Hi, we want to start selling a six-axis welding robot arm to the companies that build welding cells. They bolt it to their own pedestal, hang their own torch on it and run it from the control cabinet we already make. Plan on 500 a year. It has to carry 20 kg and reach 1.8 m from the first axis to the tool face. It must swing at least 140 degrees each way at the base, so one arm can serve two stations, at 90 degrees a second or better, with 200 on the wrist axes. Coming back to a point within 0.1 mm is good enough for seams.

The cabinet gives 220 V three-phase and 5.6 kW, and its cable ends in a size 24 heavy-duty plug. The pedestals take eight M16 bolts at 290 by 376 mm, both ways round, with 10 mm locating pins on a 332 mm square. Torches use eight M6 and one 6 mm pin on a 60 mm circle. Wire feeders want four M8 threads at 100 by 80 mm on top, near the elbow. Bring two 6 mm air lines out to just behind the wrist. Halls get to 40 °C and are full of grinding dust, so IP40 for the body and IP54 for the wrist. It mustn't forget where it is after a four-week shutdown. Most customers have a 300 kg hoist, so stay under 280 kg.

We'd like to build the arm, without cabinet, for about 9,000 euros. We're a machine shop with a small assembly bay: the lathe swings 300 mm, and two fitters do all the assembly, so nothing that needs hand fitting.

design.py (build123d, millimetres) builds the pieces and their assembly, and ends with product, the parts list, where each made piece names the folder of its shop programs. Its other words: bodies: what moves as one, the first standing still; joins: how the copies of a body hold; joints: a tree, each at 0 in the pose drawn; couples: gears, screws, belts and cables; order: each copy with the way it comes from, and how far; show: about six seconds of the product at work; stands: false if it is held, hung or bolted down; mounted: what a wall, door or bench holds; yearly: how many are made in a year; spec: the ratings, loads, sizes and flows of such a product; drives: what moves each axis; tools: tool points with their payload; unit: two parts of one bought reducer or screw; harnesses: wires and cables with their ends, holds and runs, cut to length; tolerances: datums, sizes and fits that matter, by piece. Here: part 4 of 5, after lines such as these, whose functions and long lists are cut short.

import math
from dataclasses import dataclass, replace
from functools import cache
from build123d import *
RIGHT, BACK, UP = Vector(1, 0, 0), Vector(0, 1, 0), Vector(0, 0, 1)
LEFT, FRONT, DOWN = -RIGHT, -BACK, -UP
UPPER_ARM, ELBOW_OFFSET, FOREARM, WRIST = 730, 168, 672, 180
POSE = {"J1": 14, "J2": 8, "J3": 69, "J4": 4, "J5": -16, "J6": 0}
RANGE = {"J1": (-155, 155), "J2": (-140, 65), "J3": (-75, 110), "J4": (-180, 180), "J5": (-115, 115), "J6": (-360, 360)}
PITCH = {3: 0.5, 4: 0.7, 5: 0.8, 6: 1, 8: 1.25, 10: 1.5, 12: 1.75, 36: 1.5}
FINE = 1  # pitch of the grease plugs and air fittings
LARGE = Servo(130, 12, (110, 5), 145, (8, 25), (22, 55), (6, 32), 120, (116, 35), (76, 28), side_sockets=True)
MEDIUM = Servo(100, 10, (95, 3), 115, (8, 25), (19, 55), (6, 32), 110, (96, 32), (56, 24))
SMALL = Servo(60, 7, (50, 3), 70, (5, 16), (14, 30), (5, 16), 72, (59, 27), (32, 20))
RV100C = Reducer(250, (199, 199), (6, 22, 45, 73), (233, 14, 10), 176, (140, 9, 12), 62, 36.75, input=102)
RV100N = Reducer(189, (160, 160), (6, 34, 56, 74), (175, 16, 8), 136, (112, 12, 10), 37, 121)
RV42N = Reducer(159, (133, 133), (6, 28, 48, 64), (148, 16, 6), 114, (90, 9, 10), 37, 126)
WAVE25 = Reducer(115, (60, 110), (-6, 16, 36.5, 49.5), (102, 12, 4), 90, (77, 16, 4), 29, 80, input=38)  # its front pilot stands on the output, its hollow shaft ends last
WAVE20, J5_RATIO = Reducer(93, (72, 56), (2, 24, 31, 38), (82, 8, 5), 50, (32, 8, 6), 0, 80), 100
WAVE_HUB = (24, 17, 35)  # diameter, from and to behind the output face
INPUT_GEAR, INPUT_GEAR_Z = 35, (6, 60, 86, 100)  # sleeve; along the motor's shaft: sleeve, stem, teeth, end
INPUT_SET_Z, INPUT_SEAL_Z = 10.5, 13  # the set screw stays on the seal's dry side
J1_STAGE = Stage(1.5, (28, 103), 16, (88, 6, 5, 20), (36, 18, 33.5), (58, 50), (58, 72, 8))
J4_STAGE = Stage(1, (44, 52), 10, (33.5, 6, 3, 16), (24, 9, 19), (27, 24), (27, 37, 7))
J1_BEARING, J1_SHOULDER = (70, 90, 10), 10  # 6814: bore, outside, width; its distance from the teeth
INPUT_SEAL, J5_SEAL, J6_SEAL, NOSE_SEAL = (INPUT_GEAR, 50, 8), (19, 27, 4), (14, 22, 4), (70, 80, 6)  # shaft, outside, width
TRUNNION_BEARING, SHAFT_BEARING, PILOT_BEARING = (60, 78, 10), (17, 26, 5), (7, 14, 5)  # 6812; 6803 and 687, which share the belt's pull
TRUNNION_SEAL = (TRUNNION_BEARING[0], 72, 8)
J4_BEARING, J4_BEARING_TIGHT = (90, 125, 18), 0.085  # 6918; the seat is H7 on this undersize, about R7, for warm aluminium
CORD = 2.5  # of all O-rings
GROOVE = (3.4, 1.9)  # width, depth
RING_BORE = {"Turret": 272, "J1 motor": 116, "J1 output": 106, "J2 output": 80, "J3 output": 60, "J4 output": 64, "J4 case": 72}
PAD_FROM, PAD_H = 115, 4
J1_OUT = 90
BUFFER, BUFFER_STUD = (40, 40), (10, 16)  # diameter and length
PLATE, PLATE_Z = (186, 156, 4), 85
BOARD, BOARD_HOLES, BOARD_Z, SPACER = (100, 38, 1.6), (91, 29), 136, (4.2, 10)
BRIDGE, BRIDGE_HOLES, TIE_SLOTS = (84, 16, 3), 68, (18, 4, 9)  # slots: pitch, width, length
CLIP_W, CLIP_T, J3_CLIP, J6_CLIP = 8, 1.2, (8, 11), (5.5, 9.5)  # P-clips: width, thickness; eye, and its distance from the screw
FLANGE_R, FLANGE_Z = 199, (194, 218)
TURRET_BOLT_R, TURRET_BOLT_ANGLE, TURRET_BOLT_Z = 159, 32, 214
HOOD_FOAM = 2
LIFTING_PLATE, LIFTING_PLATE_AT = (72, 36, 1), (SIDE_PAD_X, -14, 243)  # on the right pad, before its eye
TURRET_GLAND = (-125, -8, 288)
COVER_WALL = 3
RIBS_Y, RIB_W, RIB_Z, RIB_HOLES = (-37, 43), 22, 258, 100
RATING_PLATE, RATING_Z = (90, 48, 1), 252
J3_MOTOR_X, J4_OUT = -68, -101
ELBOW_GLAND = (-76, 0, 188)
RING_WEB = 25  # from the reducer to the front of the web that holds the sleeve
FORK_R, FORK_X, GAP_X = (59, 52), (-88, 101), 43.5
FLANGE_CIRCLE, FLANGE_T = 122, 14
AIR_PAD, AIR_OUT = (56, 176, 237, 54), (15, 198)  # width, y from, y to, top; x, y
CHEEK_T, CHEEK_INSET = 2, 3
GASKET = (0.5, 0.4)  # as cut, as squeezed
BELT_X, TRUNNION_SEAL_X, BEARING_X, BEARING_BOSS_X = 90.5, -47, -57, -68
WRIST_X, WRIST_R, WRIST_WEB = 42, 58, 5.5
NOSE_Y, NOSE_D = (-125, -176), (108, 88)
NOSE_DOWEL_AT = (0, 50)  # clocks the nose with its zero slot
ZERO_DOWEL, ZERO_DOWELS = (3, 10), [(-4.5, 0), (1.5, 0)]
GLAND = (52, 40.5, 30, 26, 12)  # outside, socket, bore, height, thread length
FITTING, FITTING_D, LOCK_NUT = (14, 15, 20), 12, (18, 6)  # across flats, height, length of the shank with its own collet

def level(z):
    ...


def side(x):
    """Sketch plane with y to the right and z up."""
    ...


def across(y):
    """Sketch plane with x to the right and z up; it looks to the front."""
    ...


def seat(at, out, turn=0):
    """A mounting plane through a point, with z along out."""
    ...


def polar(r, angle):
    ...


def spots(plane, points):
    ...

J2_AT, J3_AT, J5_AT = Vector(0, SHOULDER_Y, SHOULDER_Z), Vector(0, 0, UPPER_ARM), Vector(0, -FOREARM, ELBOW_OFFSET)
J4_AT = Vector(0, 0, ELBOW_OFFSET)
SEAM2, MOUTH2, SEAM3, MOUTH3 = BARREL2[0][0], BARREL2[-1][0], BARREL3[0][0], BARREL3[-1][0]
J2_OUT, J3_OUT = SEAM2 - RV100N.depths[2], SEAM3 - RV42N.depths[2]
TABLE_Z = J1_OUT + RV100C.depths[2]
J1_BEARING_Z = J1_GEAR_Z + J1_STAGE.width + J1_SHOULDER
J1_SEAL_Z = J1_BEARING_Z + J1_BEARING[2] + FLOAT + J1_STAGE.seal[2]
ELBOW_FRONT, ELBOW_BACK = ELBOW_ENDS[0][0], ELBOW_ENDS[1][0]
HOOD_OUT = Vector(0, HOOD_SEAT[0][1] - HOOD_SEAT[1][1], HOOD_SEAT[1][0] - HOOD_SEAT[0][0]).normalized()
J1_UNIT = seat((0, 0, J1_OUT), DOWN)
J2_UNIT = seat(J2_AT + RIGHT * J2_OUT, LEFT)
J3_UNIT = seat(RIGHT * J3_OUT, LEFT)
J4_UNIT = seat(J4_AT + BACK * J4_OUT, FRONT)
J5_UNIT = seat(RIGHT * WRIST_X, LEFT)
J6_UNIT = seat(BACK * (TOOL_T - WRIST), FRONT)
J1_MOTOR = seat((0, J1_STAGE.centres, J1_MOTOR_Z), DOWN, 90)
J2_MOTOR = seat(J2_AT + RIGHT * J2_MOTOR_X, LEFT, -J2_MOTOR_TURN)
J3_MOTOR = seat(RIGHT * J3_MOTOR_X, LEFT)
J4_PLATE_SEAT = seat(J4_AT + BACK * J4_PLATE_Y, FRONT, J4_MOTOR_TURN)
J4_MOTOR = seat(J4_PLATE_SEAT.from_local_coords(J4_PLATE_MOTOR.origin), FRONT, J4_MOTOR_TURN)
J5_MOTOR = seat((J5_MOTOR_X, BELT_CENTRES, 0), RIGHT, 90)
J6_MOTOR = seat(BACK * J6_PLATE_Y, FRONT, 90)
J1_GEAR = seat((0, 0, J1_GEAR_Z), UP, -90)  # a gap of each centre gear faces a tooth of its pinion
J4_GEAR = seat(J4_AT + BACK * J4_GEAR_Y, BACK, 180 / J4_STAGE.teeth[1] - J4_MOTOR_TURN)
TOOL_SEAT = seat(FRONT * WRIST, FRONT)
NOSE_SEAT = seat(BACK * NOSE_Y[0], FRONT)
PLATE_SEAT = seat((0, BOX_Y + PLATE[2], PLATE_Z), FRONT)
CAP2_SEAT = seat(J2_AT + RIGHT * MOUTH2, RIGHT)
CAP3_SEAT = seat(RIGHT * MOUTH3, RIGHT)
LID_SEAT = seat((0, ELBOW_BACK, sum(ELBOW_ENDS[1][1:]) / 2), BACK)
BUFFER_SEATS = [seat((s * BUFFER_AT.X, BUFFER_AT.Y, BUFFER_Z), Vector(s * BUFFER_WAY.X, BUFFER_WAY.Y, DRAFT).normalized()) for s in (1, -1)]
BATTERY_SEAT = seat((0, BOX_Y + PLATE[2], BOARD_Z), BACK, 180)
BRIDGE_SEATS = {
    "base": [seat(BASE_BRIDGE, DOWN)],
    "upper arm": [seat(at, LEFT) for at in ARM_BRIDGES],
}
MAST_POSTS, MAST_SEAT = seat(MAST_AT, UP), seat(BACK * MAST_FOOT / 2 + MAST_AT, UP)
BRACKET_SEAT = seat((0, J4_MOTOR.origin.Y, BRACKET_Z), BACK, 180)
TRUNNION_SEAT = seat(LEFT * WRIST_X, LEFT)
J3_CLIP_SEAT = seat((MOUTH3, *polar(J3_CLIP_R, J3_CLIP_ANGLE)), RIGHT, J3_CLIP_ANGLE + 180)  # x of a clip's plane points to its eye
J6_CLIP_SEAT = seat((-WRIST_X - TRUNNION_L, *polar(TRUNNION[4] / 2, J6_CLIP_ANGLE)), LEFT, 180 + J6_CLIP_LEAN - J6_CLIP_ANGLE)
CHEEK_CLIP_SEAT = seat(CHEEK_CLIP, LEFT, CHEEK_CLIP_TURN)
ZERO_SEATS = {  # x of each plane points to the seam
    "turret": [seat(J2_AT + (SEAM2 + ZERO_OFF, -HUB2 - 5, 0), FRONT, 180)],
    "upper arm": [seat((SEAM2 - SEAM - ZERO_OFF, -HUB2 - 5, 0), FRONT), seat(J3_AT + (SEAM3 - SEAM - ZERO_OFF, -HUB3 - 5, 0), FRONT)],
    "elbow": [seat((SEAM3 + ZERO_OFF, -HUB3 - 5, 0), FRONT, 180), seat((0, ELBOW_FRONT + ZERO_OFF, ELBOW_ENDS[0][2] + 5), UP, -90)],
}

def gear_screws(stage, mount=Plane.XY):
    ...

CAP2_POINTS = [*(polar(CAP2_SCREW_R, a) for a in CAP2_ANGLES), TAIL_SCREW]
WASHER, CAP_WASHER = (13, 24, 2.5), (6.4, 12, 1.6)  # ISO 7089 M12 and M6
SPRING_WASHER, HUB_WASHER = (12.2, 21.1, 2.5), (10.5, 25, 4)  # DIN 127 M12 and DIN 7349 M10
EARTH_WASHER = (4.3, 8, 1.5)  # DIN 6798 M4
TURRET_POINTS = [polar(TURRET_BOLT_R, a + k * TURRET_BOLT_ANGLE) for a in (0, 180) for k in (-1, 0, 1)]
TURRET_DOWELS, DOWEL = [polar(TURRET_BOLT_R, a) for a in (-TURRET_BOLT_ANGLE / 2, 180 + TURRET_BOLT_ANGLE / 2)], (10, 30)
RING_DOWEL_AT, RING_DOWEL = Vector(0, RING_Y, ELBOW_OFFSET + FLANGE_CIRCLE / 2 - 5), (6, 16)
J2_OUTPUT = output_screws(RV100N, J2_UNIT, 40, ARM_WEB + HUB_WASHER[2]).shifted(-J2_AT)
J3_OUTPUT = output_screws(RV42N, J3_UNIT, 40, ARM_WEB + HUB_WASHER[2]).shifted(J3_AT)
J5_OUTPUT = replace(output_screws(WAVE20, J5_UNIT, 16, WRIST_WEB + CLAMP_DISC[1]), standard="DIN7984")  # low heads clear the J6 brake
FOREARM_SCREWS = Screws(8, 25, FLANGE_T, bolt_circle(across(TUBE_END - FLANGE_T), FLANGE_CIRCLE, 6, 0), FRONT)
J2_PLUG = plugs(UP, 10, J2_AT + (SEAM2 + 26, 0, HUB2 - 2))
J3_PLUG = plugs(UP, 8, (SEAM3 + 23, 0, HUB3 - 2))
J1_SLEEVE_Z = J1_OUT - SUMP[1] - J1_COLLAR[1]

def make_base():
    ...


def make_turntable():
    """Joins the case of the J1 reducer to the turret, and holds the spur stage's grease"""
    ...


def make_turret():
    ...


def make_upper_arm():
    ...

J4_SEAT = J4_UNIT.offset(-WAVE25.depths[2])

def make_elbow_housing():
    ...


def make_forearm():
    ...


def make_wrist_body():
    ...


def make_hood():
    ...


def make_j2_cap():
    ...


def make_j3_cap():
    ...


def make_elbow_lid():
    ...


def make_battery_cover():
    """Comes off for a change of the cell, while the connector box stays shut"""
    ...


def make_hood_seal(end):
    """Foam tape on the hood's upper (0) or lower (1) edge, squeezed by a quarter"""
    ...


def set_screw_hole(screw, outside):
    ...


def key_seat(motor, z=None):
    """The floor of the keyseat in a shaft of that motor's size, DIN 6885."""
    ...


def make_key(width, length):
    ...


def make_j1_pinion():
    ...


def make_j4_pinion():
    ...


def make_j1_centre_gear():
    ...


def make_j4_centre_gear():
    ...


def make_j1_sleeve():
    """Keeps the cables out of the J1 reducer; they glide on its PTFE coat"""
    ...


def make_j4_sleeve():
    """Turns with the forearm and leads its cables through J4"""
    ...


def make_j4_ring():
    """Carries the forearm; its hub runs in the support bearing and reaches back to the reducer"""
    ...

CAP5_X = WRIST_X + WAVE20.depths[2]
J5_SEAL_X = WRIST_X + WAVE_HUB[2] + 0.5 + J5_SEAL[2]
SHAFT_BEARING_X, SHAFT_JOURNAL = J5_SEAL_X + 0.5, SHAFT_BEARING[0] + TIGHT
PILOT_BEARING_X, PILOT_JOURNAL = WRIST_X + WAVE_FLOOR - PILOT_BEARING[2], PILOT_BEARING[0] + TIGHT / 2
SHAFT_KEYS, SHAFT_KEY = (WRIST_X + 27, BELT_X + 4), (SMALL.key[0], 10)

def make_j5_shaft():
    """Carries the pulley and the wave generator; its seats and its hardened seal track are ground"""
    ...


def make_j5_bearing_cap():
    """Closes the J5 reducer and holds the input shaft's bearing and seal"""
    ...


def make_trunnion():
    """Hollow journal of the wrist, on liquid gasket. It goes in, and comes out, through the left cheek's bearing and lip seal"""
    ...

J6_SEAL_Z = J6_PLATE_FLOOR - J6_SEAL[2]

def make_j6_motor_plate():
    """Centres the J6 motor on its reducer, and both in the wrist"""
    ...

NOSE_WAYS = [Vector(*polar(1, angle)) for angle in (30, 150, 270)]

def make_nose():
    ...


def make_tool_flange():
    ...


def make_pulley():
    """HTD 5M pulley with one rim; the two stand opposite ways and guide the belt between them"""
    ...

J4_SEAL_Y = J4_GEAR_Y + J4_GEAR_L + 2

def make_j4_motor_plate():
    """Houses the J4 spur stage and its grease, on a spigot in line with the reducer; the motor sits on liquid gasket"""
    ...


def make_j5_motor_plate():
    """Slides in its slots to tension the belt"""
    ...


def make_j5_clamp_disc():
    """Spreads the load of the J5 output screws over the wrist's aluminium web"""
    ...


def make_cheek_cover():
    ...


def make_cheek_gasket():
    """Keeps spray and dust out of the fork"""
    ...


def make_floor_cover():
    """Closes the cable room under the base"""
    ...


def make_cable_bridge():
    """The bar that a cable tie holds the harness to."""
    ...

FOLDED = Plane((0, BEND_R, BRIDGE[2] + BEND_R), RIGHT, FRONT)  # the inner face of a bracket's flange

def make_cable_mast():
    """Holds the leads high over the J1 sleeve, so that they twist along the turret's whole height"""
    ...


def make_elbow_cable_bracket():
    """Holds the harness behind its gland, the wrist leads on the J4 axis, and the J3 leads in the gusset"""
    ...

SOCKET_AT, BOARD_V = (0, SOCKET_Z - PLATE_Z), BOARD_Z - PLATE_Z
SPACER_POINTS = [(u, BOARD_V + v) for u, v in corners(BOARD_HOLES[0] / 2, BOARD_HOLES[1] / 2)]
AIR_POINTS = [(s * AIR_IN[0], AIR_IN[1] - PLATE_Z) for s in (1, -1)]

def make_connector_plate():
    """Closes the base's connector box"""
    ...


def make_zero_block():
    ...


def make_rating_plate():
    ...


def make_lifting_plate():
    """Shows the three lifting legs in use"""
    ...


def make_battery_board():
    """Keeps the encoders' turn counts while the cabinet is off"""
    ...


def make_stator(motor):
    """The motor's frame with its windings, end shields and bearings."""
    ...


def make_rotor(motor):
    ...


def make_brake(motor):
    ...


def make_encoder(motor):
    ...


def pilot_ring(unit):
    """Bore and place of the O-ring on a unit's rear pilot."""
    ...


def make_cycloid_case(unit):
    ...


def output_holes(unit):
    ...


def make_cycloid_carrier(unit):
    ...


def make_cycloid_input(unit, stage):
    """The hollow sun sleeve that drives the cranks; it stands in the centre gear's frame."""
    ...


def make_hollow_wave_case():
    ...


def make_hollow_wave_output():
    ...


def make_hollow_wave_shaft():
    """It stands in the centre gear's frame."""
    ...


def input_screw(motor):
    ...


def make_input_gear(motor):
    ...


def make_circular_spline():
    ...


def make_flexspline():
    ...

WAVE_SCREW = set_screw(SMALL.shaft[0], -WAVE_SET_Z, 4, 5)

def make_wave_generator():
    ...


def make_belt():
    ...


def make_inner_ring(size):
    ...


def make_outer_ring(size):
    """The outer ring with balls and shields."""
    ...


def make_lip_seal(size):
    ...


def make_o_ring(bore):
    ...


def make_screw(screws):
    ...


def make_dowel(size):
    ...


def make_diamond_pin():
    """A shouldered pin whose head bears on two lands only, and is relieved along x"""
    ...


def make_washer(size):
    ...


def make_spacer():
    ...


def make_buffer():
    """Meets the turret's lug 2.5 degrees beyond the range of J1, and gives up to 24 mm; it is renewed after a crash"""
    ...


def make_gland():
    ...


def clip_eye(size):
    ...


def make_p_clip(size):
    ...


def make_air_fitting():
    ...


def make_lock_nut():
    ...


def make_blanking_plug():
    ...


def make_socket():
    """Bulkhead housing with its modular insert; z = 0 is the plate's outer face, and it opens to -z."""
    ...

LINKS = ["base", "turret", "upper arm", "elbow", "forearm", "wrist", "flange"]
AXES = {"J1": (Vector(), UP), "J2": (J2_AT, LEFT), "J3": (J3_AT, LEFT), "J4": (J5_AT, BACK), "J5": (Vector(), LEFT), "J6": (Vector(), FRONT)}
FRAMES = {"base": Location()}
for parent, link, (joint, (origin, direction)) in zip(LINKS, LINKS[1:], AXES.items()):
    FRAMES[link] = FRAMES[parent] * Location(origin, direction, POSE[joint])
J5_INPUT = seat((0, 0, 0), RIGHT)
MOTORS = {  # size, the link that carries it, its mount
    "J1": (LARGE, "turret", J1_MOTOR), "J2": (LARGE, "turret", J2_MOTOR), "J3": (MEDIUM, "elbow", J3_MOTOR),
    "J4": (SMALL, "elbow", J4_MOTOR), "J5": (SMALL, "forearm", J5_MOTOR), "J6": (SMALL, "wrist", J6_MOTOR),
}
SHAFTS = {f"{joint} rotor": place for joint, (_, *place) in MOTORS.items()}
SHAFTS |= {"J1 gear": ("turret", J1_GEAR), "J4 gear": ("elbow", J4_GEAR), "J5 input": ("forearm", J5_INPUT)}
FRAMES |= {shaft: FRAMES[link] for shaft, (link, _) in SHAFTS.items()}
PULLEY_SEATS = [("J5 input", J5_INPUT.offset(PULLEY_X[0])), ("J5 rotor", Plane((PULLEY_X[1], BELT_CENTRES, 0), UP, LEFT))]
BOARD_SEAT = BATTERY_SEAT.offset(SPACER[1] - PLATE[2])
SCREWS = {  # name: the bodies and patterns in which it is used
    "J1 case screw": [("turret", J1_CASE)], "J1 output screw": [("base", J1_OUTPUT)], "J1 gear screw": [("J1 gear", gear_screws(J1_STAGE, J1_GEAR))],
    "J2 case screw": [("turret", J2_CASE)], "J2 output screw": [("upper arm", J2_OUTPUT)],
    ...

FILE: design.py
SERVO_NAMES = {LARGE: "Large servo", MEDIUM: "Medium servo", SMALL: "Small servo"}
SERVO_PARTS = ("stator", "rotor", "brake", "encoder")
CYCLOIDS = {  # unit, mount, the link of the case, the link of the carrier and its frame's origin
    "J1": (RV100C, J1_UNIT, "turret", "base", Vector()), "J2": (RV100N, J2_UNIT, "turret", "upper arm", J2_AT),
    "J3": (RV42N, J3_UNIT, "elbow", "upper arm", -J3_AT),
}
O_RINGS = {f"{name} O-ring": bore for name, bore in RING_BORE.items()}
O_RINGS |= {f"{joint} case O-ring": pilot_ring(unit)[0] for joint, (unit, *_) in CYCLOIDS.items()} | {"Wrist O-ring": pilot_ring(WAVE20)[0]}

COPIES = {  # name: (body, place in that body's frame) for each copy
    "Base": [("base", Plane.XY)], "Turntable": [("turret", Plane.XY)], "Turret": [("turret", Plane.XY)], "Upper arm": [("upper arm", Plane.XY)],
    "Elbow housing": [("elbow", Plane.XY)], "Forearm": [("forearm", Plane.XY)], "Wrist body": [("wrist", Plane.XY)],
    "Hood": [("turret", Plane.XY)], "J2 cap": [("turret", CAP2_SEAT)], "J3 cap": [("elbow", CAP3_SEAT)], "Elbow lid": [("elbow", LID_SEAT)],
    "Cheek cover": [("forearm", side(FORK_X[1] + GASKET[1])), ("forearm", side(FORK_X[0] - GASKET[1] - CHEEK_T))],
    "Cheek gasket": [("forearm", side(x + (s * GASKET[1] - GASKET[0]) / 2)) for x, s in ((FORK_X[1], 1), (FORK_X[0], -1))],
    "Floor cover": [("base", seat(UP * PAD_H, DOWN))],
    "Nose": [("wrist", NOSE_SEAT)], "Tool flange": [("flange", TOOL_SEAT)], "J4 ring": [("forearm", Pos(-J5_AT) * J4_UNIT.location)],
    "J1 sleeve": [("base", level(J1_SLEEVE_Z))], "J4 sleeve": [("forearm", seat(BACK * (FOREARM + J4_OUT - RING_WEB), BACK))],
    "J1 centre gear": [("J1 gear", J1_GEAR)], "J4 centre gear": [("J4 gear", J4_GEAR)],
    "J1 pinion": [("J1 rotor", J1_MOTOR)], "J4 pinion": [("J4 rotor", J4_MOTOR)],
    "J4 motor plate": [("elbow", J4_PLATE_SEAT)], "J5 motor plate": [("forearm", seat(J5_MOTOR.origin, RIGHT))], "J6 motor plate": [("wrist", J6_MOTOR)],
    "J5 shaft": [("J5 input", J5_INPUT)], "J5 bearing cap": [("forearm", J5_INPUT.offset(CAP5_X))], "Trunnion": [("wrist", TRUNNION_SEAT)],
    "Pulley": PULLEY_SEATS, "Belt": [("forearm", side(BELT_X))],
    "Shaft key": [("J5 input", J5_INPUT.location * key_seat(SMALL, z).location) for z in SHAFT_KEYS],
    "Cable bridge": [(link, plane) for link, planes in BRIDGE_SEATS.items() for plane in planes],
    "Cable mast": [("turret", MAST_SEAT)], "Elbow cable bracket": [("elbow", BRACKET_SEAT)],
    "J3 lead clip": [("elbow", J3_CLIP_SEAT)], "J6 lead clip": [("wrist", J6_CLIP_SEAT), ("forearm", CHEEK_CLIP_SEAT)],
    "Zero block": [(link, plane) for link, planes in ZERO_SEATS.items() for plane in planes],
    "Zero dowel": [(link, seat(p, plane.z_dir)) for link, planes in ZERO_SEATS.items() for plane in planes for p in spots(plane.offset(-ZERO_DOWEL[1] / 2), ZERO_DOWELS)],
    "Nose dowel": [("wrist", NOSE_SEAT.location * Pos(*NOSE_DOWEL_AT, -ZERO_DOWEL[1] / 2))],
    "Rating plate": [("elbow", Pos(0, sum(RIBS_Y) / 2, RATING_Z))],
    "Lifting plate": [("turret", seat(LIFTING_PLATE_AT, RIGHT))],
    "Connector plate": [("base", PLATE_SEAT)], "Socket": [("base", PLATE_SEAT.location * Pos(*SOCKET_AT))], "Battery board": [("base", BOARD_SEAT)],
    "Spacer": [("base", seat(p, BACK)) for p in spots(PLATE_SEAT.offset(PLATE[2]), SPACER_POINTS)], "Battery cover": [("base", BATTERY_SEAT)],
    "Upper hood seal": [("turret", Plane.XY)], "Lower hood seal": [("turret", Plane.XY)],
    "Air fitting": [*(("base", seat(p, BACK)) for p in spots(PLATE_SEAT, AIR_POINTS)), *(("forearm", seat((s * AIR_OUT[0], AIR_OUT[1], AIR_PAD[3]), UP)) for s in (1, -1))],
    "Lock nut": [("base", PLATE_SEAT.location * Pos(*p, PLATE[2])) for p in AIR_POINTS],
    "Blanking plug": [("forearm", Pos(-AIR_OUT[0], AIR_OUT[1], AIR_PAD[3]))],
    "Conduit gland": [("turret", seat(TURRET_GLAND, LEFT)), ("elbow", seat(ELBOW_GLAND, LEFT))],
    "Buffer": [("base", plane) for plane in BUFFER_SEATS],
    "Turret washer": [("turret", Pos(*p, TURRET_BOLT_Z)) for p in TURRET_POINTS],
    "Turret lock washer": [("turret", Pos(*p, TURRET_BOLT_Z + WASHER[2])) for p in TURRET_POINTS],
    "Hub washer": [("upper arm", seat(p, LEFT)) for screws in (J2_OUTPUT, J3_OUTPUT) for p in screws.down(HUB_WASHER[2])],
    "J5 clamp disc": [("wrist", J5_UNIT.offset(WRIST_WEB))],
    "Cap washer": [(link, seat(p, screws.out)) for link, screws in SCREWS["Cap screw"] for p in screws.down(CAP_WASHER[2])],
    "Earth lock washer": [(link, seat(screw.down(screw.grip)[0], screw.out)) for link, screw in SCREWS["Earth screw"]],
    **{name: [("turret", Plane((*p, FLANGE_Z[0] - DOWEL[1] / 2), Vector(TURRET_DOWELS[0]) - TURRET_DOWELS[1], UP))]
       for name, p in zip(("Turret dowel", "Turret diamond pin"), TURRET_DOWELS)},
    "Forearm dowel": [("forearm", seat(RING_DOWEL_AT - J5_AT + BACK * RING_DOWEL[1] / 2, FRONT))],
    "J1 reducer input": [("J1 gear", J1_GEAR)], "J4 reducer input": [("J4 gear", J4_GEAR)],
    "J2 reducer input": [("J2 rotor", J2_MOTOR)], "J3 reducer input": [("J3 rotor", J3_MOTOR)],
    "J4 reducer case": [("elbow", J4_UNIT)], "J4 reducer carrier": [("forearm", Pos(-J5_AT) * J4_UNIT.location)],
    "J5 circular spline": [("forearm", J5_UNIT)], "J5 flexspline": [("wrist", J5_UNIT)], "J5 wave generator": [("J5 input", J5_UNIT)],
    "J6 circular spline": [("wrist", J6_UNIT)], "J6 flexspline": [("flange", J6_UNIT)], "J6 wave generator": [("J6 rotor", Plane(J6_UNIT.origin, UP, FRONT))],
    "J1 bearing inner ring": [("J1 gear", level(J1_BEARING_Z))], "J1 bearing outer ring": [("turret", level(J1_BEARING_Z))],
    "Pilot bearing inner ring": [("J5 input", side(PILOT_BEARING_X))], "Pilot bearing outer ring": [("wrist", side(PILOT_BEARING_X))],
    "Shaft bearing inner ring": [("J5 input", side(SHAFT_BEARING_X))], "Shaft bearing outer ring": [("forearm", side(SHAFT_BEARING_X))],
    "Trunnion bearing inner ring": [("wrist", seat(RIGHT * BEARING_X, LEFT))], "Trunnion bearing outer ring": [("forearm", seat(RIGHT * BEARING_X, LEFT))],
    "J4 bearing inner ring": [("forearm", seat(BACK * (FOREARM + ELBOW_FRONT), BACK))], "J4 bearing outer ring": [("elbow", seat(J4_AT + BACK * ELBOW_FRONT, BACK))],
    "J1 seal": [("turret", seat(UP * J1_SEAL_Z, DOWN))], "Trunnion seal": [("forearm", seat(RIGHT * (TRUNNION_SEAL_X - TRUNNION_SEAL[2]), RIGHT))],
    "J4 seal": [("elbow", seat(J4_AT + BACK * (J4_SEAL_Y + J4_STAGE.seal[2]), FRONT))],
    "J5 seal": [("forearm", seat(RIGHT * J5_SEAL_X, LEFT))], "J6 seal": [("wrist", J6_MOTOR.offset(J6_SEAL_Z))],
    "J4 case O-ring": [("elbow", plane.offset(-GROOVE[1] / 2)) for plane in (J4_SEAT, J4_PLATE_SEAT)],
    "Wrist O-ring": [(link, mount.offset(pilot_ring(WAVE20)[1])) for link, mount in (("forearm", J5_UNIT), ("wrist", J6_UNIT))],
    "Input seal": [("turret", J2_MOTOR.offset(INPUT_SEAL_Z)), ("elbow", J3_MOTOR.offset(INPUT_SEAL_Z))],
    "Nose seal": [("wrist", seat(BACK * (NOSE_Y[1] + 1), BACK))],
    "Turret O-ring": [("turret", level(FLANGE_Z[0] - GROOVE[1] / 2))], "J1 motor O-ring": [("turret", J1_MOTOR.offset(GROOVE[1] / 2))],
    "J1 output O-ring": [("base", level(J1_OUT - GROOVE[1] / 2))], "J4 output O-ring": [("forearm", across(FOREARM + J4_OUT - GROOVE[1] / 2))],
    "J2 output O-ring": [("upper arm", side(J2_OUT - GROOVE[1] / 2))], "J3 output O-ring": [("upper arm", seat(J3_AT + RIGHT * (J3_OUT - GROOVE[1] / 2), RIGHT))],
}
for joint, (unit, mount, case_link, carrier_link, origin) in CYCLOIDS.items():
    COPIES[f"{joint} reducer case"] = [(case_link, mount)]
    COPIES[f"{joint} reducer carrier"] = [(carrier_link, Pos(-origin) * mount.location)]
    COPIES[f"{joint} case O-ring"] = [(case_link, mount.offset(pilot_ring(unit)[1]))]
for joint, (motor, link, mount) in MOTORS.items():
    for word in SERVO_PARTS:
        COPIES.setdefault(f"{SERVO_NAMES[motor]} {word}", []).append((f"{joint} rotor" if word == "rotor" else link, mount))
    COPIES.setdefault(f"{SERVO_NAMES[motor]} key", []).append((f"{joint} rotor", mount.location * key_seat(motor).location))
for name, uses in SCREWS.items():
    COPIES[name] = [(body, seat(p, screws.out)) for body, screws in uses for p in screws.points]


def placed(name, piece):
    return [FRAMES[body] * (place.location if isinstance(place, Plane) else place) * piece for body, place in COPIES[name]]


def screwed(name):
    return placed(name, make_screw(SCREWS[name][0][1]))


if __name__ == "__main__":
    assembly = Compound(children=[
        *placed("Base", make_base()),  # Base
        *placed("Turntable", make_turntable()),  # Turntable
        *placed("Turret", make_turret()),  # Turret
        *placed("Upper arm", make_upper_arm()),  # Upper arm
        *placed("Elbow housing", make_elbow_housing()),  # Elbow housing
        *placed("Forearm", make_forearm()),  # Forearm
        *placed("Wrist body", make_wrist_body()),  # Wrist body
        *placed("Hood", make_hood()),  # Hood
        *placed("J2 cap", make_j2_cap()),  # J2 cap
        *placed("J3 cap", make_j3_cap()),  # J3 cap
        *placed("Elbow lid", make_elbow_lid()),  # Elbow lid
        *placed("Battery cover", make_battery_cover()),  # Battery cover
        *placed("Cheek cover", make_cheek_cover()),  # Cheek cover
        *placed("Cheek gasket", make_cheek_gasket()),  # Cheek gasket
        *placed("Floor cover", make_floor_cover()),  # Floor cover
        *placed("Nose", make_nose()),  # Nose
        *placed("Tool flange", make_tool_flange()),  # Tool flange

        *placed("J4 ring", make_j4_ring()),  # J4 ring
        *placed("J1 sleeve", make_j1_sleeve()),  # J1 sleeve
        *placed("J4 sleeve", make_j4_sleeve()),  # J4 sleeve
        *placed("J1 centre gear", make_j1_centre_gear()),  # J1 centre gear
        *placed("J4 centre gear", make_j4_centre_gear()),  # J4 centre gear
        *placed("J1 pinion", make_j1_pinion()),  # J1 pinion
        *placed("J4 pinion", make_j4_pinion()),  # J4 pinion
        *placed("J4 motor plate", make_j4_motor_plate()),  # J4 motor plate
        *placed("J5 motor plate", make_j5_motor_plate()),  # J5 motor plate
        *placed("J6 motor plate", make_j6_motor_plate()),  # J6 motor plate
        *placed("J5 shaft", make_j5_shaft()),  # J5 shaft
        *placed("J5 bearing cap", make_j5_bearing_cap()),  # J5 bearing cap
        *placed("Trunnion", make_trunnion()),  # Trunnion
        *placed("J5 clamp disc", make_j5_clamp_disc()),  # J5 clamp disc
        *placed("Pulley", make_pulley()),  # Pulley
        *placed("Cable bridge", make_cable_bridge()),  # Cable bridge
        *placed("Cable mast", make_cable_mast()),  # Cable mast
        *placed("Elbow cable bracket", make_elbow_cable_bracket()),  # Elbow cable bracket
        *placed("Zero block", make_zero_block()),  # Zero block
        *placed("Rating plate", make_rating_plate()),  # Rating plate
        *placed("Lifting plate", make_lifting_plate()),  # Lifting plate
        *placed("Connector plate", make_connector_plate()),  # Connector plate
        *placed("Battery board", make_battery_board()),  # Battery board
        *placed("Large servo stator", make_stator(LARGE)),  # Large servo stator
        *placed("Large servo rotor", make_rotor(LARGE)),  # Large servo rotor
        *placed("Large servo brake", make_brake(LARGE)),  # Large servo brake
        *placed("Large servo encoder", make_encoder(LARGE)),  # Large servo encoder
        *placed("Large servo key", make_key(*LARGE.key)),  # Large servo key
        *placed("Medium servo stator", make_stator(MEDIUM)),  # Medium servo stator
        *placed("Medium servo rotor", make_rotor(MEDIUM)),  # Medium servo rotor
        *placed("Medium servo brake", make_brake(MEDIUM)),  # Medium servo brake
        *placed("Medium servo encoder", make_encoder(MEDIUM)),  # Medium servo encoder
        *placed("Medium servo key", make_key(*MEDIUM.key)),  # Medium servo key
        *placed("Small servo stator", make_stator(SMALL)),  # Small servo stator
        *placed("Small servo rotor", make_rotor(SMALL)),  # Small servo rotor
        *placed("Small servo brake", make_brake(SMALL)),  # Small servo brake
        *placed("Small servo encoder", make_encoder(SMALL)),  # Small servo encoder
        *placed("Small servo key", make_key(*SMALL.key)),  # Small servo key
        *placed("J1 reducer case", make_cycloid_case(RV100C)),  # J1 reducer case
        *placed("J1 reducer carrier", make_cycloid_carrier(RV100C)),  # J1 reducer carrier
        *placed("J1 reducer input", make_cycloid_input(RV100C, J1_STAGE)),  # J1 reducer input
        *placed("J2 reducer case", make_cycloid_case(RV100N)),  # J2 reducer case
        *placed("J2 reducer carrier", make_cycloid_carrier(RV100N)),  # J2 reducer carrier
        *placed("J2 reducer input", make_input_gear(LARGE)),  # J2 reducer input
        *placed("J3 reducer case", make_cycloid_case(RV42N)),  # J3 reducer case
        *placed("J3 reducer carrier", make_cycloid_carrier(RV42N)),  # J3 reducer carrier
        *placed("J3 reducer input", make_input_gear(MEDIUM)),  # J3 reducer input
        *placed("J4 reducer case", make_hollow_wave_case()),  # J4 reducer case
        *placed("J4 reducer carrier", make_hollow_wave_output()),  # J4 reducer carrier
        *placed("J4 reducer input", make_hollow_wave_shaft()),  # J4 reducer input
        *placed("J5 circular spline", make_circular_spline()),  # J5 circular spline
        *placed("J5 flexspline", make_flexspline()),  # J5 flexspline
        *placed("J5 wave generator", make_wave_generator()),  # J5 wave generator
        *placed("J6 circular spline", make_circular_spline()),  # J6 circular spline
        *placed("J6 flexspline", make_flexspline()),  # J6 flexspline
        *placed("J6 wave generator", make_wave_generator()),  # J6 wave generator
        *placed("J1 bearing inner ring", make_inner_ring(J1_BEARING)),  # J1 bearing inner ring
        *placed("J1 bearing outer ring", make_outer_ring(J1_BEARING)),  # J1 bearing outer ring
        *placed("J4 bearing inner ring", make_inner_ring(J4_BEARING)),  # J4 bearing inner ring
        *placed("J4 bearing outer ring", make_outer_ring(J4_BEARING)),  # J4 bearing outer ring
        *placed("Pilot bearing inner ring", make_inner_ring(PILOT_BEARING)),  # Pilot bearing inner ring
        *placed("Pilot bearing outer ring", make_outer_ring(PILOT_BEARING)),  # Pilot bearing outer ring
        *placed("Shaft bearing inner ring", make_inner_ring(SHAFT_BEARING)),  # Shaft bearing inner ring
        *placed("Shaft bearing outer ring", make_outer_ring(SHAFT_BEARING)),  # Shaft bearing outer ring
        *placed("Trunnion bearing inner ring", make_inner_ring(TRUNNION_BEARING)),  # Trunnion bearing inner ring
        *placed("Trunnion bearing outer ring", make_outer_ring(TRUNNION_BEARING)),  # Trunnion bearing outer ring
        *placed("J1 seal", make_lip_seal(J1_STAGE.seal)),  # J1 seal
        *placed("J4 seal", make_lip_seal(J4_STAGE.seal)),  # J4 seal
        *placed("J5 seal", make_lip_seal(J5_SEAL)),  # J5 seal
        *placed("J6 seal", make_lip_seal(J6_SEAL)),  # J6 seal
        *placed("Input seal", make_lip_seal(INPUT_SEAL)),  # Input seal
        *placed("Nose seal", make_lip_seal(NOSE_SEAL)),  # Nose seal
        *placed("Trunnion seal", make_lip_seal(TRUNNION_SEAL)),  # Trunnion seal
        *placed("Upper hood seal", make_hood_seal(0)),  # Upper hood seal
        *placed("Lower hood seal", make_hood_seal(1)),  # Lower hood seal
        *placed("Turret O-ring", make_o_ring(O_RINGS["Turret O-ring"])),  # Turret O-ring
        *placed("J1 motor O-ring", make_o_ring(O_RINGS["J1 motor O-ring"])),  # J1 motor O-ring
        *placed("J1 output O-ring", make_o_ring(O_RINGS["J1 output O-ring"])),  # J1 output O-ring
        *placed("J2 output O-ring", make_o_ring(O_RINGS["J2 output O-ring"])),  # J2 output O-ring
        *placed("J3 output O-ring", make_o_ring(O_RINGS["J3 output O-ring"])),  # J3 output O-ring
        *placed("J4 output O-ring", make_o_ring(O_RINGS["J4 output O-ring"])),  # J4 output O-ring
        *placed("J1 case O-ring", make_o_ring(O_RINGS["J1 case O-ring"])),  # J1 case O-ring
        *placed("J2 case O-ring", make_o_ring(O_RINGS["J2 case O-ring"])),  # J2 case O-ring
        *placed("J3 case O-ring", make_o_ring(O_RINGS["J3 case O-ring"])),  # J3 case O-ring
        *placed("J4 case O-ring", make_o_ring(O_RINGS["J4 case O-ring"])),  # J4 case O-ring
        *placed("Wrist O-ring", make_o_ring(O_RINGS["Wrist O-ring"])),  # Wrist O-ring
        *placed("Belt", make_belt()),  # Belt
        *placed("Shaft key", make_key(*SHAFT_KEY)),  # Shaft key
        *placed("Socket", make_socket()),  # Socket
        *placed("Spacer", make_spacer()),  # Spacer
        *placed("Air fitting", make_air_fitting()),  # Air fitting
        *placed("Lock nut", make_lock_nut()),  # Lock nut
        *placed("Blanking plug", make_blanking_plug()),  # Blanking plug
        *placed("Conduit gland", make_gland()),  # Conduit gland
        *placed("J3 lead clip", make_p_clip(J3_CLIP)),  # J3 lead clip
        *placed("J6 lead clip", make_p_clip(J6_CLIP)),  # J6 lead clip
        *placed("Buffer", make_buffer()),  # Buffer
        *placed("Turret washer", make_washer(WASHER)),  # Turret washer
        *placed("Turret lock washer", make_washer(SPRING_WASHER)),  # Turret lock washer
        *placed("Hub washer", make_washer(HUB_WASHER)),  # Hub washer
        *placed("Cap washer", make_washer(CAP_WASHER)),  # Cap washer
        *placed("Earth lock washer", make_washer(EARTH_WASHER)),  # Earth lock washer
        *placed("Turret dowel", make_dowel(DOWEL)),  # Turret dowel
        *placed("Turret diamond pin", make_diamond_pin()),  # Turret diamond pin
        *placed("Forearm dowel", make_dowel(RING_DOWEL)),  # Forearm dowel
        *placed("Zero dowel", make_dowel(ZERO_DOWEL)),  # Zero dowel
        *placed("Nose dowel", make_dowel(ZERO_DOWEL)),  # Nose dowel
        *screwed("J1 case screw"),  # J1 case screw
        *screwed("J1 output screw"),  # J1 output screw
        *screwed("J1 motor screw"),  # J1 motor screw
        *screwed("J2 case screw"),  # J2 case screw
        *screwed("J2 output screw"),  # J2 output screw
        *screwed("J2 motor screw"),  # J2 motor screw
        *screwed("J3 case screw"),  # J3 case screw
        *screwed("J3 output screw"),  # J3 output screw
        *screwed("J3 motor screw"),  # J3 motor screw
        *screwed("J4 case screw"),  # J4 case screw
        *screwed("J4 output screw"),  # J4 output screw
        *screwed("J4 motor screw"),  # J4 motor screw
        *screwed("J5 case screw"),  # J5 case screw
        *screwed("J5 output screw"),  # J5 output screw
        *screwed("J5 motor screw"),  # J5 motor screw
        *screwed("J6 case screw"),  # J6 case screw
        *screwed("J6 output screw"),  # J6 output screw
        *screwed("J6 motor screw"),  # J6 motor screw
        *screwed("J1 gear screw"),  # J1 gear screw
        *screwed("J4 gear screw"),  # J4 gear screw
        *screwed("J4 plate screw"),  # J4 plate screw
        *screwed("J5 plate screw"),  # J5 plate screw
        *screwed("Turret screw"),  # Turret screw
        *screwed("Forearm screw"),  # Forearm screw
        *screwed("Trunnion screw"),  # Trunnion screw
        *screwed("Hood screw"),  # Hood screw
        *screwed("Cap screw"),  # Cap screw
        *screwed("Lid screw"),  # Lid screw
        *screwed("Cheek screw"),  # Cheek screw
        *screwed("Plate screw"),  # Plate screw
        *screwed("Socket screw"),  # Socket screw
        *screwed("Board screw"),  # Board screw
        *screwed("Earth screw"),  # Earth screw
        *screwed("Battery cover screw"),  # Battery cover screw
        *screwed("Bridge screw"),  # Bridge screw
        *screwed("Zero block screw"),  # Zero block screw
        *screwed("Hub set screw"),  # Hub set screw
        *screwed("Pulley set screw"),  # Pulley set screw
        *screwed("Nose set screw"),  # Nose set screw
        *screwed("Large grease plug"),  # Large grease plug
        *screwed("Medium grease plug"),  # Medium grease plug
        *screwed("Floor screw"),  # Floor screw
        *screwed("Bracket screw"),  # Bracket screw
        *screwed("Clip screw"),  # Clip screw
    ])


# ================================================================ the product
def at(body, *point):
    """A point of a body, in the product's frame."""
    return list((FRAMES[body] * Pos(*point)).position)


def way(body, direction):
    return list((FRAMES[body] * Pos(direction)).position - FRAMES[body].position)


def every(name):
    return [f"{name}-{k + 1}" for k in range(len(COPIES[name]))]


def servo(joint, word):
    """The copy of that part of a joint's motor."""
    motor = MOTORS[joint][0]
    return f"{SERVO_NAMES[motor]} {word}-{[j for j in MOTORS if MOTORS[j][0] is motor].index(joint) + 1}"


def threads(holes):
    return [{"male": False, "d": holes.d, "pitch": PITCH[holes.d], "from": list(p), "to": list(p - holes.out * holes.depth)} for p in holes.points]


def male_thread(d, length, pitch=None):
    return [{"male": True, "d": d, "pitch": pitch or PITCH[d], "from": [0, 0, 0], "to": [0, 0, -length]}]


RED, BLACK, GLOSS = "#c8202c paint", "#141416 paint", "#101012 plastic"
GEAR_STEEL = "case-hardening steel 16MnCr5"
MADE = {
    "Base": ("cast iron", BLACK), "Turntable": ("cast iron", "cast iron"), "Turret": ("cast iron", RED),
    **dict.fromkeys(["Upper arm", "Elbow housing", "Forearm", "Wrist body"], ("aluminium A356", RED)),  # in the T6 temper
    **dict.fromkeys(["Hood", "J2 cap", "J3 cap", "Elbow lid", "Battery cover"], ("ABS", GLOSS)),
    **dict.fromkeys(["J1 centre gear", "J4 centre gear", "J1 pinion", "J4 pinion"], (GEAR_STEEL, "steel")),
    **dict.fromkeys(["J1 sleeve", "J4 sleeve"], ("steel C45", "dark grey paint")),
    **dict.fromkeys(["J4 ring", "Tool flange", "Trunnion", "J5 clamp disc"], ("steel C45", "blackened steel")), "J5 shaft": ("steel C45", "steel"),
    **dict.fromkeys(["J4 motor plate", "J6 motor plate", "J5 bearing cap", "Pulley", "Zero block"], ("aluminium 6061-T6", "aluminium")),
    **dict.fromkeys(["J5 motor plate", "Cable bridge", "Cable mast", "Elbow cable bracket", "Connector plate"], ("mild steel S235", "zinc steel")),
    **dict.fromkeys(["Cheek cover", "Rating plate", "Lifting plate"], ("aluminium 5052-H32", BLACK)),
    "Nose": ("aluminium 6061-T6", BLACK), "Battery board": ("FR4", "green plastic"), "Cheek gasket": ("rubber", "black rubber"),
    "Floor cover": ("galvanised steel DX51D", "zinc steel"),
}
pieces = {name: {"folder": name.lower().replace(" ", "_"), "material": material, "finish": finish} for name, (material, finish) in MADE.items()}


def buy(name, bought, finish="steel", material="steel", **more):
    pieces[name] = {"bought": bought, "finish": finish, "material": material, **more}


for motor, rating, grams in (
        (LARGE, "130 frame 220 V 2 kW 9.55 N m, 2000 rpm (3000 at most), with 16 N m", (4900, 2100, 1100, 300)),
        (MEDIUM, "100 frame 220 V 1 kW 3.18 N m, 3000 rpm (5000 at most), with 8 N m", (2700, 1100, 700, 200)),
        (SMALL, "60 frame 220 V 400 W 1.27 N m, 3000 rpm (6000 at most), with 1.5 N m", (850, 350, 300, 60))):
    for word, finish, mass in zip(SERVO_PARTS, ("dark grey paint", "steel", "aluminium", "black plastic"), grams):
        buy(f"{SERVO_NAMES[motor]} {word}", f"AC servo motor {rating} spring brake 24 V, shaft seal and absolute encoder", finish, grams=mass)
for joint, size, grams, holes in (
        ("J1", "RV-100C, hollow", (7000, 11700, 800), gear_screws(J1_STAGE).tapped()),
        ("J2", "RV-100N", (3900, 7500, 330), set_screw_hole(input_screw(LARGE), INPUT_GEAR)),
        ("J3", "RV-42N", (2200, 3900, 360), set_screw_hole(input_screw(MEDIUM), INPUT_GEAR))):
    unit = CYCLOIDS[joint][0]
    bought = f"cycloidal reducer {size}, {unit.ratio}:1"
    buy(f"{joint} reducer case", bought, grams=grams[0])
    buy(f"{joint} reducer carrier", bought, grams=grams[1], threads=threads(output_holes(unit)))
    buy(f"{joint} reducer input", bought, grams=grams[2], threads=threads(holes))
J4_REDUCER = f"strain wave reducer SHG-25-{WAVE25.ratio}-2UH, sealed, with hollow shaft and crossed roller bearing"
buy("J4 reducer case", J4_REDUCER, grams=850)
buy("J4 reducer carrier", J4_REDUCER, grams=900, threads=threads(output_holes(WAVE25)))
buy("J4 reducer input", J4_REDUCER, grams=350, threads=threads(gear_screws(J4_STAGE).tapped()))
for joint, ratio in (("J5", J5_RATIO), ("J6", WAVE20.ratio)):
    bought = f"strain wave reducer size 20, high torque, with sealed crossed roller bearing, {ratio}:1"
    buy(f"{joint} circular spline", bought, grams=600)
    buy(f"{joint} flexspline", bought, grams=260, threads=threads(output_holes(WAVE20)))
    buy(f"{joint} wave generator", bought, grams=120, threads=threads(set_screw_hole(WAVE_SCREW, WAVE_HUB[0])))
for name, number in (("J1", 6814), ("J4", 6918), ("Pilot", 687), ("Shaft", 6803), ("Trunnion", 6812)):
    for word in ("inner", "outer"):
        buy(f"{name} bearing {word} ring", f"sealed ball bearing {number}-2RS")
for name, size in {"J1": J1_STAGE.seal, "J4": J4_STAGE.seal, "J5": J5_SEAL, "J6": J6_SEAL, "Input": INPUT_SEAL, "Nose": NOSE_SEAL, "Trunnion": TRUNNION_SEAL}.items():
    buy(f"{name} seal", "rotary shaft lip seal {} x {} x {}".format(*size), "black rubber", "rubber NBR")
pieces |= {name: {"bought": f"ORING {bore}x{CORD}"} for name, bore in O_RINGS.items()}
pieces |= {name: {"bought": "{0.standard} M{0.d}x{0.length}".format(uses[0][1]), "finish": "zinc steel"} for name, uses in SCREWS.items()}
pieces |= {
    "Turret washer": {"bought": "ISO7089 M12"}, "Cap washer": {"bought": "ISO7089 M6"},
    "Lock nut": {"bought": f"ISO4035 M{FITTING_D}x{FINE}", "finish": "zinc steel"}, "Spacer": {"bought": f"STANDOFF M3x{SPACER[1]}"},
    "Turret dowel": {"bought": "ISO2338 {}x{}".format(*DOWEL)}, "Forearm dowel": {"bought": "ISO2338 {}x{}".format(*RING_DOWEL)},
    **{name: {"bought": "ISO2338 {}x{}".format(*ZERO_DOWEL)} for name in ("Zero dowel", "Nose dowel")},
}
for name, size in (*((f"{word} key", motor.key) for motor, word in SERVO_NAMES.items()), ("Shaft key", SHAFT_KEY)):
    buy(name, "parallel key DIN 6885 A {0} x {0} x {1}".format(*size))
for name, plug in (("Large grease plug", J2_PLUG), ("Medium grease plug", J3_PLUG)):
    buy(name, f"taper screw plug DIN 906 M{plug.d} x {FINE}", "zinc steel", threads=male_thread(plug.d, plug.length, FINE))
buy("J5 output screw", f"low head socket screw DIN 7984 M{J5_OUTPUT.d} x {J5_OUTPUT.length}, class 10.9", "zinc steel", threads=male_thread(J5_OUTPUT.d, J5_OUTPUT.length))
buy("Turret diamond pin", "diamond locating pin with shoulder, {} x {}, shank p6, hardened".format(*DOWEL))
buy("Hub washer", "heavy washer DIN 7349, 10.5 x 25 x 4, hardened to 300 HV", "zinc steel")
buy("Turret lock washer", "lock washer DIN 127 B 12, pressed flat", "zinc steel")
buy("Earth lock washer", "serrated lock washer DIN 6798 A 4.3", "zinc steel")
for name, (eye, _) in (("J3 lead clip", J3_CLIP), ("J6 lead clip", J6_CLIP)):
    buy(name, f"cable P-clip {eye} mm for an M3 screw, heat-stabilised nylon", "black plastic", "PA6")
for name in ("Upper hood seal", "Lower hood seal"):
    buy(name, f"self-adhesive EPDM foam tape {COVER_WALL} x {HOOD_FOAM}", "black rubber", "foam")
buy("Belt", "toothed belt HTD 425-5M-8, 85 teeth", "black rubber", "rubber CR")
buy("Buffer", "stop buffer 40 x 40, polyurethane 92 Shore A on a steel disc with an M10 stud", "black plastic", "polyurethane", grams=90, threads=male_thread(*BUFFER_STUD))
buy("Conduit gland", "conduit gland M36 x 1.5 for 40 mm corrugated conduit", "black plastic", "PA6", threads=male_thread(36, GLAND[4]))
buy("Air fitting", "push-in bulkhead union M12 x 1 for 6 mm hose, 10 bar", "chrome", "brass", threads=male_thread(FITTING_D, FITTING[2] - 3, FINE))
buy("Blanking plug", "push-in blanking plug 6 mm", "#a8cdf0 plastic", "PP")
buy("Socket", "heavy-duty connector 24 B, bulkhead housing with two levers, frame with PE, two 20-pin crimp modules 500 V 16 A and two screened 20-pin signal modules",
    "grey paint", "aluminium", grams=450)


def put(copies, body, direction, travel):
    return {"put": [copies] if isinstance(copies, str) else copies, "from": way(body, direction), "travel": travel}


def drive_in(name, use=0, travel=15):
    """The step for one pattern of screws; travel is the way beyond their own length."""
    body, screws = SCREWS[name][use]
    first = sum(len(earlier.points) for _, earlier in SCREWS[name][:use])
    return put(every(name)[first:first + len(screws.points)], body, screws.out, screws.length + travel)


def group(name, first, *steps):
    return {"group": name, "steps": [{"put": first}, *steps]}


def motor_with(joint, hub=None, plate=None):
    """A motor built up on the bench with its plate, key and gear."""
    _, link, mount = MOTORS[joint]
    key = [put(servo(joint, "key"), link, mount.x_dir, 10)]
    flange = [put(plate, link, mount.z_dir, 40), drive_in(f"{joint} motor screw", travel=110)] if plate else []
    steps = [*key, put(hub, link, mount.z_dir, 60), drive_in("Hub set screw", list(MOTORS).index(joint)), *flange] if hub else flange + key
    return group(f"{joint} motor", [servo(joint, word) for word in SERVO_PARTS], *steps)


def cycloid(joint):
    return group(f"{joint} reducer", [f"{joint} reducer case-1", f"{joint} reducer carrier-1"], {"put": [f"{joint} case O-ring-1"], "in_place": "opened"})


def bearing(name):
    return [f"{name} bearing inner ring-1", f"{name} bearing outer ring-1"]


order = [
    {"put": ["Base-1"]},
    put("J1 sleeve-1", "base", UP, 120), put("J1 output O-ring-1", "base", UP, 140), put("Cable bridge-1", "base", DOWN, 30), drive_in("Bridge screw", 0),
    # J1
    cycloid("J1"),
    group("J1 unit", ["Turntable-1"], put("@J1 reducer", "turret", DOWN, 40), drive_in("J1 case screw"), put("J1 reducer input-1", "turret", UP, 60),
          put("J1 centre gear-1", "turret", UP, 40), drive_in("J1 gear screw"), put(bearing("J1"), "turret", UP, 20),
          put(["Turret dowel-1", "Turret diamond pin-1"], "turret", UP, 20), put("Turret O-ring-1", "turret", UP, 20)),
    put("@J1 unit", "base", UP, 140), drive_in("J1 output screw", travel=70),
    group("turret", ["Turret-1"], put("J1 seal-1", "turret", DOWN, 30)),
    put("@turret", "turret", UP, 40), put(every("Turret washer"), "turret", UP, 10), put(every("Turret lock washer"), "turret", UP, 10), drive_in("Turret screw"),
    *(put(buffer, "base", plane.z_dir, 25) for buffer, plane in zip(every("Buffer"), BUFFER_SEATS)),
    drive_in("Large grease plug", 0), put("Cable mast-1", "turret", UP, 250), drive_in("Bracket screw", 0),
    put("J1 motor O-ring-1", "turret", UP, 250),
    motor_with("J1", "J1 pinion-1"), put("@J1 motor", "turret", UP, 260), drive_in("J1 motor screw", travel=180),
    # J2
    put("Input seal-1", "turret", RIGHT, 200), cycloid("J2"), put("@J2 reducer", "turret", LEFT, 30), drive_in("J2 case screw"),
    group("upper arm", ["Upper arm-1"], put(["J2 output O-ring-1", "J3 output O-ring-1"], "upper arm", RIGHT, 60)),
    put("@upper arm", "upper arm", LEFT, 70), put(every("Hub washer")[:len(J2_OUTPUT.points)], "upper arm", LEFT, 90), drive_in("J2 output screw", travel=70),
    motor_with("J2", "J2 reducer input-1"), put("@J2 motor", "turret", RIGHT, 290), drive_in("J2 motor screw", travel=180),
    # J3
    cycloid("J3"),
    group("elbow", ["Elbow housing-1"], put("Input seal-2", "elbow", RIGHT, 200), put("@J3 reducer", "elbow", LEFT, 30), drive_in("J3 case screw")),
    put("@elbow", "elbow", RIGHT, 60), put(every("Hub washer")[len(J2_OUTPUT.points):], "upper arm", LEFT, 60), drive_in("J3 output screw", travel=50),
    motor_with("J3", "J3 reducer input-1"), put("@J3 motor", "elbow", RIGHT, 280), drive_in("J3 motor screw", travel=170),
    # J4
    group("J4 plate", ["J4 motor plate-1"], put("J4 seal-1", "elbow", FRONT, 45), put("J4 case O-ring-2", "elbow", FRONT, 20), drive_in("Medium grease plug", 1)),
    motor_with("J4", "J4 pinion-1", "@J4 plate"),
    {"put": ["@J4 motor"], "path": [way("elbow", BACK * 13), way("elbow", UP * 13), way("elbow", BACK * 180 + UP * 9)]}, drive_in("J4 plate screw", travel=110),
    {"put": ["Elbow cable bracket-1"], "path": [way("elbow", BACK * 80), way("elbow", UP * 25), way("elbow", BACK * 40)]},
    drive_in("Bracket screw", 1, 100),
    group("J4 reducer", [f"J4 reducer {word}-1" for word in ("case", "carrier", "input")], put("J4 centre gear-1", "elbow", BACK, 10), drive_in("J4 gear screw")),
    put("J4 case O-ring-1", "elbow", FRONT, 100), put("@J4 reducer", "elbow", FRONT, 130), drive_in("J4 case screw", travel=65), put(bearing("J4"), "elbow", FRONT, 30),
    group("J4 ring", ["J4 ring-1"], put("J4 sleeve-1", "forearm", FRONT, 170), put("Forearm dowel-1", "forearm", FRONT, 12), put("J4 output O-ring-1", "forearm", BACK, 100)),
    put("@J4 ring", "forearm", FRONT, 160), drive_in("J4 output screw", travel=45), put("Forearm-1", "forearm", FRONT, 15),
    *({"put": [screw], "path": [way("forearm", FRONT * 28), way("forearm", Vector(p.X, -FLANGE_CIRCLE, p.Z) / 2)]}
      for screw, p in zip(every("Forearm screw"), FOREARM_SCREWS.points)),
    # J5
    put("Trunnion seal-1", "forearm", LEFT, 50), put(bearing("Trunnion"), "forearm", LEFT, 40),
    put("Wrist body-1", "forearm", FRONT, 130), put(["J5 circular spline-1", "J5 flexspline-1"], "forearm", RIGHT, 70),
    put("J5 clamp disc-1", "wrist", LEFT, 140), drive_in("J5 output screw", travel=130),
    {"put": ["Wrist O-ring-1"], "in_place": "opened"},
    group("J5 cap", ["J5 bearing cap-1"], put(bearing("Shaft"), "forearm", LEFT, 20), put("J5 seal-1", "forearm", LEFT, 15)),
    group("J5 input", ["J5 shaft-1"], put("Shaft key-1", "forearm", BACK, 10), put("J5 wave generator-1", "forearm", LEFT, 25), drive_in("Hub set screw", 4),
          put(bearing("Pilot"), "forearm", LEFT, 10), put("@J5 cap", "forearm", RIGHT, 30), put("Shaft key-2", "forearm", BACK, 10),
          put("Pulley-1", "forearm", RIGHT, 15), drive_in("Pulley set screw", 0)),
    put("@J5 input", "forearm", RIGHT, 55), drive_in("J5 case screw", travel=25),
    put("Trunnion-1", "forearm", LEFT, 60), drive_in("Trunnion screw", travel=25),
    # the harness is drawn in while the fork's motor room is still empty
    put("Conduit gland-1", "turret", LEFT, 15), put("Conduit gland-2", "elbow", LEFT, 15),
    *(step for k, (link, screw) in enumerate(SCREWS["Earth screw"]) for step in (put(f"Earth lock washer-{k + 1}", link, screw.out, 60), drive_in("Earth screw", k, 60))),
    put(["Cable bridge-2", "Cable bridge-3"], "upper arm", LEFT, 15), drive_in("Bridge screw", 1), drive_in("Bridge screw", 2),
    put(["Air fitting-3", "Air fitting-4"], "forearm", UP, 25), put("Blanking plug-1", "forearm", UP, 20),
    put("J3 lead clip-1", "elbow", RIGHT, 15), drive_in("Clip screw", 0),
    motor_with("J5", plate="J5 motor plate-1"),
    group("J5 drive", ["@J5 motor"], put("Pulley-2", "forearm", RIGHT, 15), drive_in("Pulley set screw", 1)),
    put("@J5 drive", "forearm", RIGHT, 160),
    {"put": ["Belt-1"], "in_place": "wound"},  # an endless belt, slipped over the pulleys while the motor plate is loose
    drive_in("J5 plate screw", travel=30),
    # J6
    group("J6 plate", ["J6 motor plate-1"], put("J6 seal-1", "wrist", FRONT, 15)), motor_with("J6", plate="@J6 plate"),
    group("J6 reducer", ["J6 circular spline-1", "J6 flexspline-1"], {"put": ["Wrist O-ring-2"], "in_place": "opened"}),
    group("J6 drive", ["@J6 motor"], put("J6 wave generator-1", "wrist", FRONT, 30), drive_in("Hub set screw", 5, travel=45),
          put("@J6 reducer", "wrist", FRONT, 30)),
    put("@J6 drive", "wrist", FRONT, 135), drive_in("J6 case screw", travel=25),
    put("J6 lead clip-1", "wrist", LEFT, 25), drive_in("Clip screw", 1), put("J6 lead clip-2", "forearm", LEFT, 25), drive_in("Clip screw", 2),
    group("nose", ["Nose-1"], put("Nose seal-1", "wrist", FRONT, 10)), put("Nose dowel-1", "wrist", FRONT, 10), put("@nose", "wrist", FRONT, 50),
    *(drive_in("Nose set screw", k) for k in range(len(NOSE_WAYS))), put("Tool flange-1", "flange", FRONT, 20), drive_in("J6 output screw"),
    # connector plate, grease, zero marks and covers
    group("connector plate", ["Connector plate-1"], put(every("Spacer"), "base", FRONT, 15), put("Socket-1", "base", BACK, 15), drive_in("Socket screw"),
          put(["Air fitting-1", "Air fitting-2"], "base", BACK, 25), put(every("Lock nut"), "base", FRONT, 25),
          put("Battery board-1", "base", BACK, 15), drive_in("Board screw")),
    put("@connector plate", "base", BACK, 45), drive_in("Plate screw"), put("Battery cover-1", "base", BACK, 35), drive_in("Battery cover screw", travel=35),
    put("Floor cover-1", "base", DOWN, 10), drive_in("Floor screw"),
    drive_in("Large grease plug", 1), drive_in("Large grease plug", 2, 70), drive_in("Large grease plug", 3), drive_in("Medium grease plug", 0),
    *(step for k, (link, plane) in enumerate(COPIES["Zero block"]) for step in (
        put(every("Zero dowel")[2 * k:2 * k + 2], link, plane.z_dir, 10), put(f"Zero block-{k + 1}", link, plane.z_dir, 10), drive_in("Zero block screw", k))),
    put("Rating plate-1", "elbow", UP, 10), put("Lifting plate-1", "turret", RIGHT, 10),
    group("hood", ["Hood-1"], put("Upper hood seal-1", "turret", FRONT, 10), put("Lower hood seal-1", "turret", DOWN, 10)),
    put("@hood", "turret", HOOD_OUT, 130), drive_in("Hood screw", travel=60),
    put("J2 cap-1", "turret", RIGHT, 40), put(every("Cap washer")[:len(CAP2_POINTS)], "turret", RIGHT, 100), drive_in("Cap screw", 0, 90),
    put("J3 cap-1", "elbow", RIGHT, 40), put(every("Cap washer")[len(CAP2_POINTS):], "elbow", RIGHT, 60), drive_in("Cap screw", 1, 50),
    put("Elbow lid-1", "elbow", BACK, 30), drive_in("Lid screw", travel=30),
    put("Cheek gasket-1", "forearm", RIGHT, 10), put("Cheek cover-1", "forearm", RIGHT, 10), drive_in("Cheek screw", 0),
    put("Cheek gasket-2", "forearm", LEFT, 10), put("Cheek cover-2", "forearm", LEFT, 10), drive_in("Cheek screw", 1),
]

PIVOTS = [UP * TABLE_Z, RIGHT * SEAM2, RIGHT * SEAM3, BACK * (FOREARM + J4_OUT + WAVE25.depths[1]), Vector(), J6_UNIT.origin]
joints = [{"name": joint, "type": "hinge", "on": parent, "moves": link, "at": at(link, pivot), "axis": way(link, AXES[joint][1]),
           "range": [limit - POSE[joint] for limit in RANGE[joint]]} for parent, link, joint, pivot in zip(LINKS, LINKS[1:], AXES, PIVOTS)]
joints += [{"name": shaft, "type": "hinge", "on": link, "moves": shaft, "at": at(link, mount.origin), "axis": way(link, mount.z_dir)} for shaft, (link, mount) in SHAFTS.items()]

# Rated and peak N m at the joint, and degrees a second. Each torque is within motor x ratio x 0.8 (strain wave: 0.7) and within the reducer's limit.
# J1 to J3 reach their speed under 3000 rpm, J4 at 4400, J5 at 4000 and J6 at 5000.
# The strain wave units bear, in N m rated, on average and at peak: J4 82, 113, 178; J5 52, 64, 107; J6 44, 61, 96.
# The forearm's tilt is shared by the J4 unit's crossed rollers, which allow 258 N m, and the 6918 before them, whose tight seat takes up its play.
# Load diagram: the wrist allows 1.12 kg m2 about J5, so the centre of 20 kg lies 57 mm off the flange at most; held level, that takes 51 N m.
RATINGS = {"J1": (980, 2450, 110), "J2": (920, 2500, 146), "J3": (320, 960, 134), "J4": (66, 178, 273), "J5": (56, 107, 240), "J6": (51.2, 96, 375)}


def pose(seconds, *angles):
    return {"move": {joint: angle - POSE[joint] for joint, angle in zip(AXES, angles)}, "seconds": seconds}


# The cabinet's six servo drives, brake relays and stop circuit reach the arm through the socket on the base.
#   220 V three-phase from each drive: 9.5 A to J1 and J2, 4.8 A to J3, 2.8 A to J4, J5 and J6; U, V, W and PE to the motor's power plug
#   24 V from the brake relays, which drop with the emergency stop: 0.9, 0.7 or 0.3 A a brake, in the same plug
#   5 V, 0.15 A and the serial pair of each encoder from its drive, and 3.6 V, 0.06 mA from the fused battery board: three pairs under one screen,
#   which reaches to the socket's screened modules, apart from the power modules; the pairs stay twisted up to their contacts, and each drain wire
#   has a pin of its own there and in every plug; two air lines to the fork
# The breakers are in the cabinet. Base and fork have earth screws, and the cheek covers bare seats for their screws; turret, elbow and wrist are
# earthed by the flanges of their motors. The upper arm carries the leads only inside the conduit, which is one length from gland to gland.
# Through J1 and J4 the leads lie loose and greased, so that each twists by itself. Counted on the stretch along the axis alone, the hoses take 300 degrees
# a metre at most, and bear 330; the encoder cables take 380, and bear 500. The J6 leads cross J5 as a flat spiral between two clips, without twist.
LEADS = {  # power plug, encoder plug, phase wire, phase and brake current
    LARGE: ("M17 6", "M12 8", "2.5 mm2 flex 600 V", 9.5, 0.9),
    MEDIUM: ("Mini-Fit 2x3", "Micro-Fit 2x4", "0.75 mm2 flex 600 V", 4.8, 0.7),
    SMALL: ("Mini-Fit 2x3", "Micro-Fit 2x4", "0.5 mm2 PTFE flex", 2.8, 0.3),
}
SIGNALS = [("5V", "red", 0.15), ("0V", "black", 0.15), ("SD+", "blue", 0.02), ("SD-", "white", 0.02)]
STRIPPED = 15  # of each encoder cable, behind its module
WRIST_PLUGS = {"power": (-76, 118, 16), "encoder": (-76, 126, -16)}  # where the J6 motor's own leads meet the harness, in the left cheek

def end(copy, by, body, point, out, **more):
    return {"on": copy, "by": by, "at": at(body, point), "out": way(body, out), **more}


def hold(body, point, along, **holder):
    return {"at": at(body, point), "along": way(body, Vector(along).normalized()), **holder}


def bracket_tie(copy, body, mount, spot, off, along):
    """A tie on a cable bracket; off is the bundle's distance from the inner face."""
    face = FOLDED if spot[1] > 0 else level(BRIDGE[2])
    return hold(body, mount.from_local_coords(face.from_local_coords((*spot, off))), along, tie=copy)


def clip_hold(copy, body, mount, size):
    return hold(body, mount.from_local_coords(clip_eye(size)), mount.y_dir, by=copy)


def fork_tie(a, b, off):
    along = (b - a).normalized()
    return hold("forearm", (a + b) / 2 + along.cross(UP) * off, along, tie="Forearm-1")


def via(body, *points):
    return [at(body, *point) for point in points]


def coil(body, plane, start, step, *rings):
    """Points of a spiral about the plane's z, a step of so many degrees apart; a ring is a radius and a height."""
    return via(body, *(plane.from_local_coords((*polar(r, start + k * step), z)) for k, (r, z) in enumerate(rings)))


def run(cover, *stations):
    return {"via": list(stations), "cover": cover}


def power_wires(axis, motor):
    """Net, wire and current for each pin of a motor's power plug."""
    *_, size, amps, brake = LEADS[motor]
    return [(f"U{axis}", f"{size} red", amps), (f"V{axis}", f"{size} white", amps), (f"W{axis}", f"{size} black", amps), ("PE", f"{size} green-yellow", 0),
            (f"BRAKE{axis}+", "0.25 mm2 PTFE flex brown", brake), (f"BRAKE{axis}-", "0.25 mm2 PTFE flex blue", brake)]


def encoder_cores(axis):
    """Net, colour and current for each pin of an encoder's plug."""
    return [*((f"E{axis}_{net}", *core) for net, *core in SIGNALS), (f"BAT{axis}", "orange", 0.001), ("BAT0V", "grey", 0.001), ("SCREEN", "green", 0)]
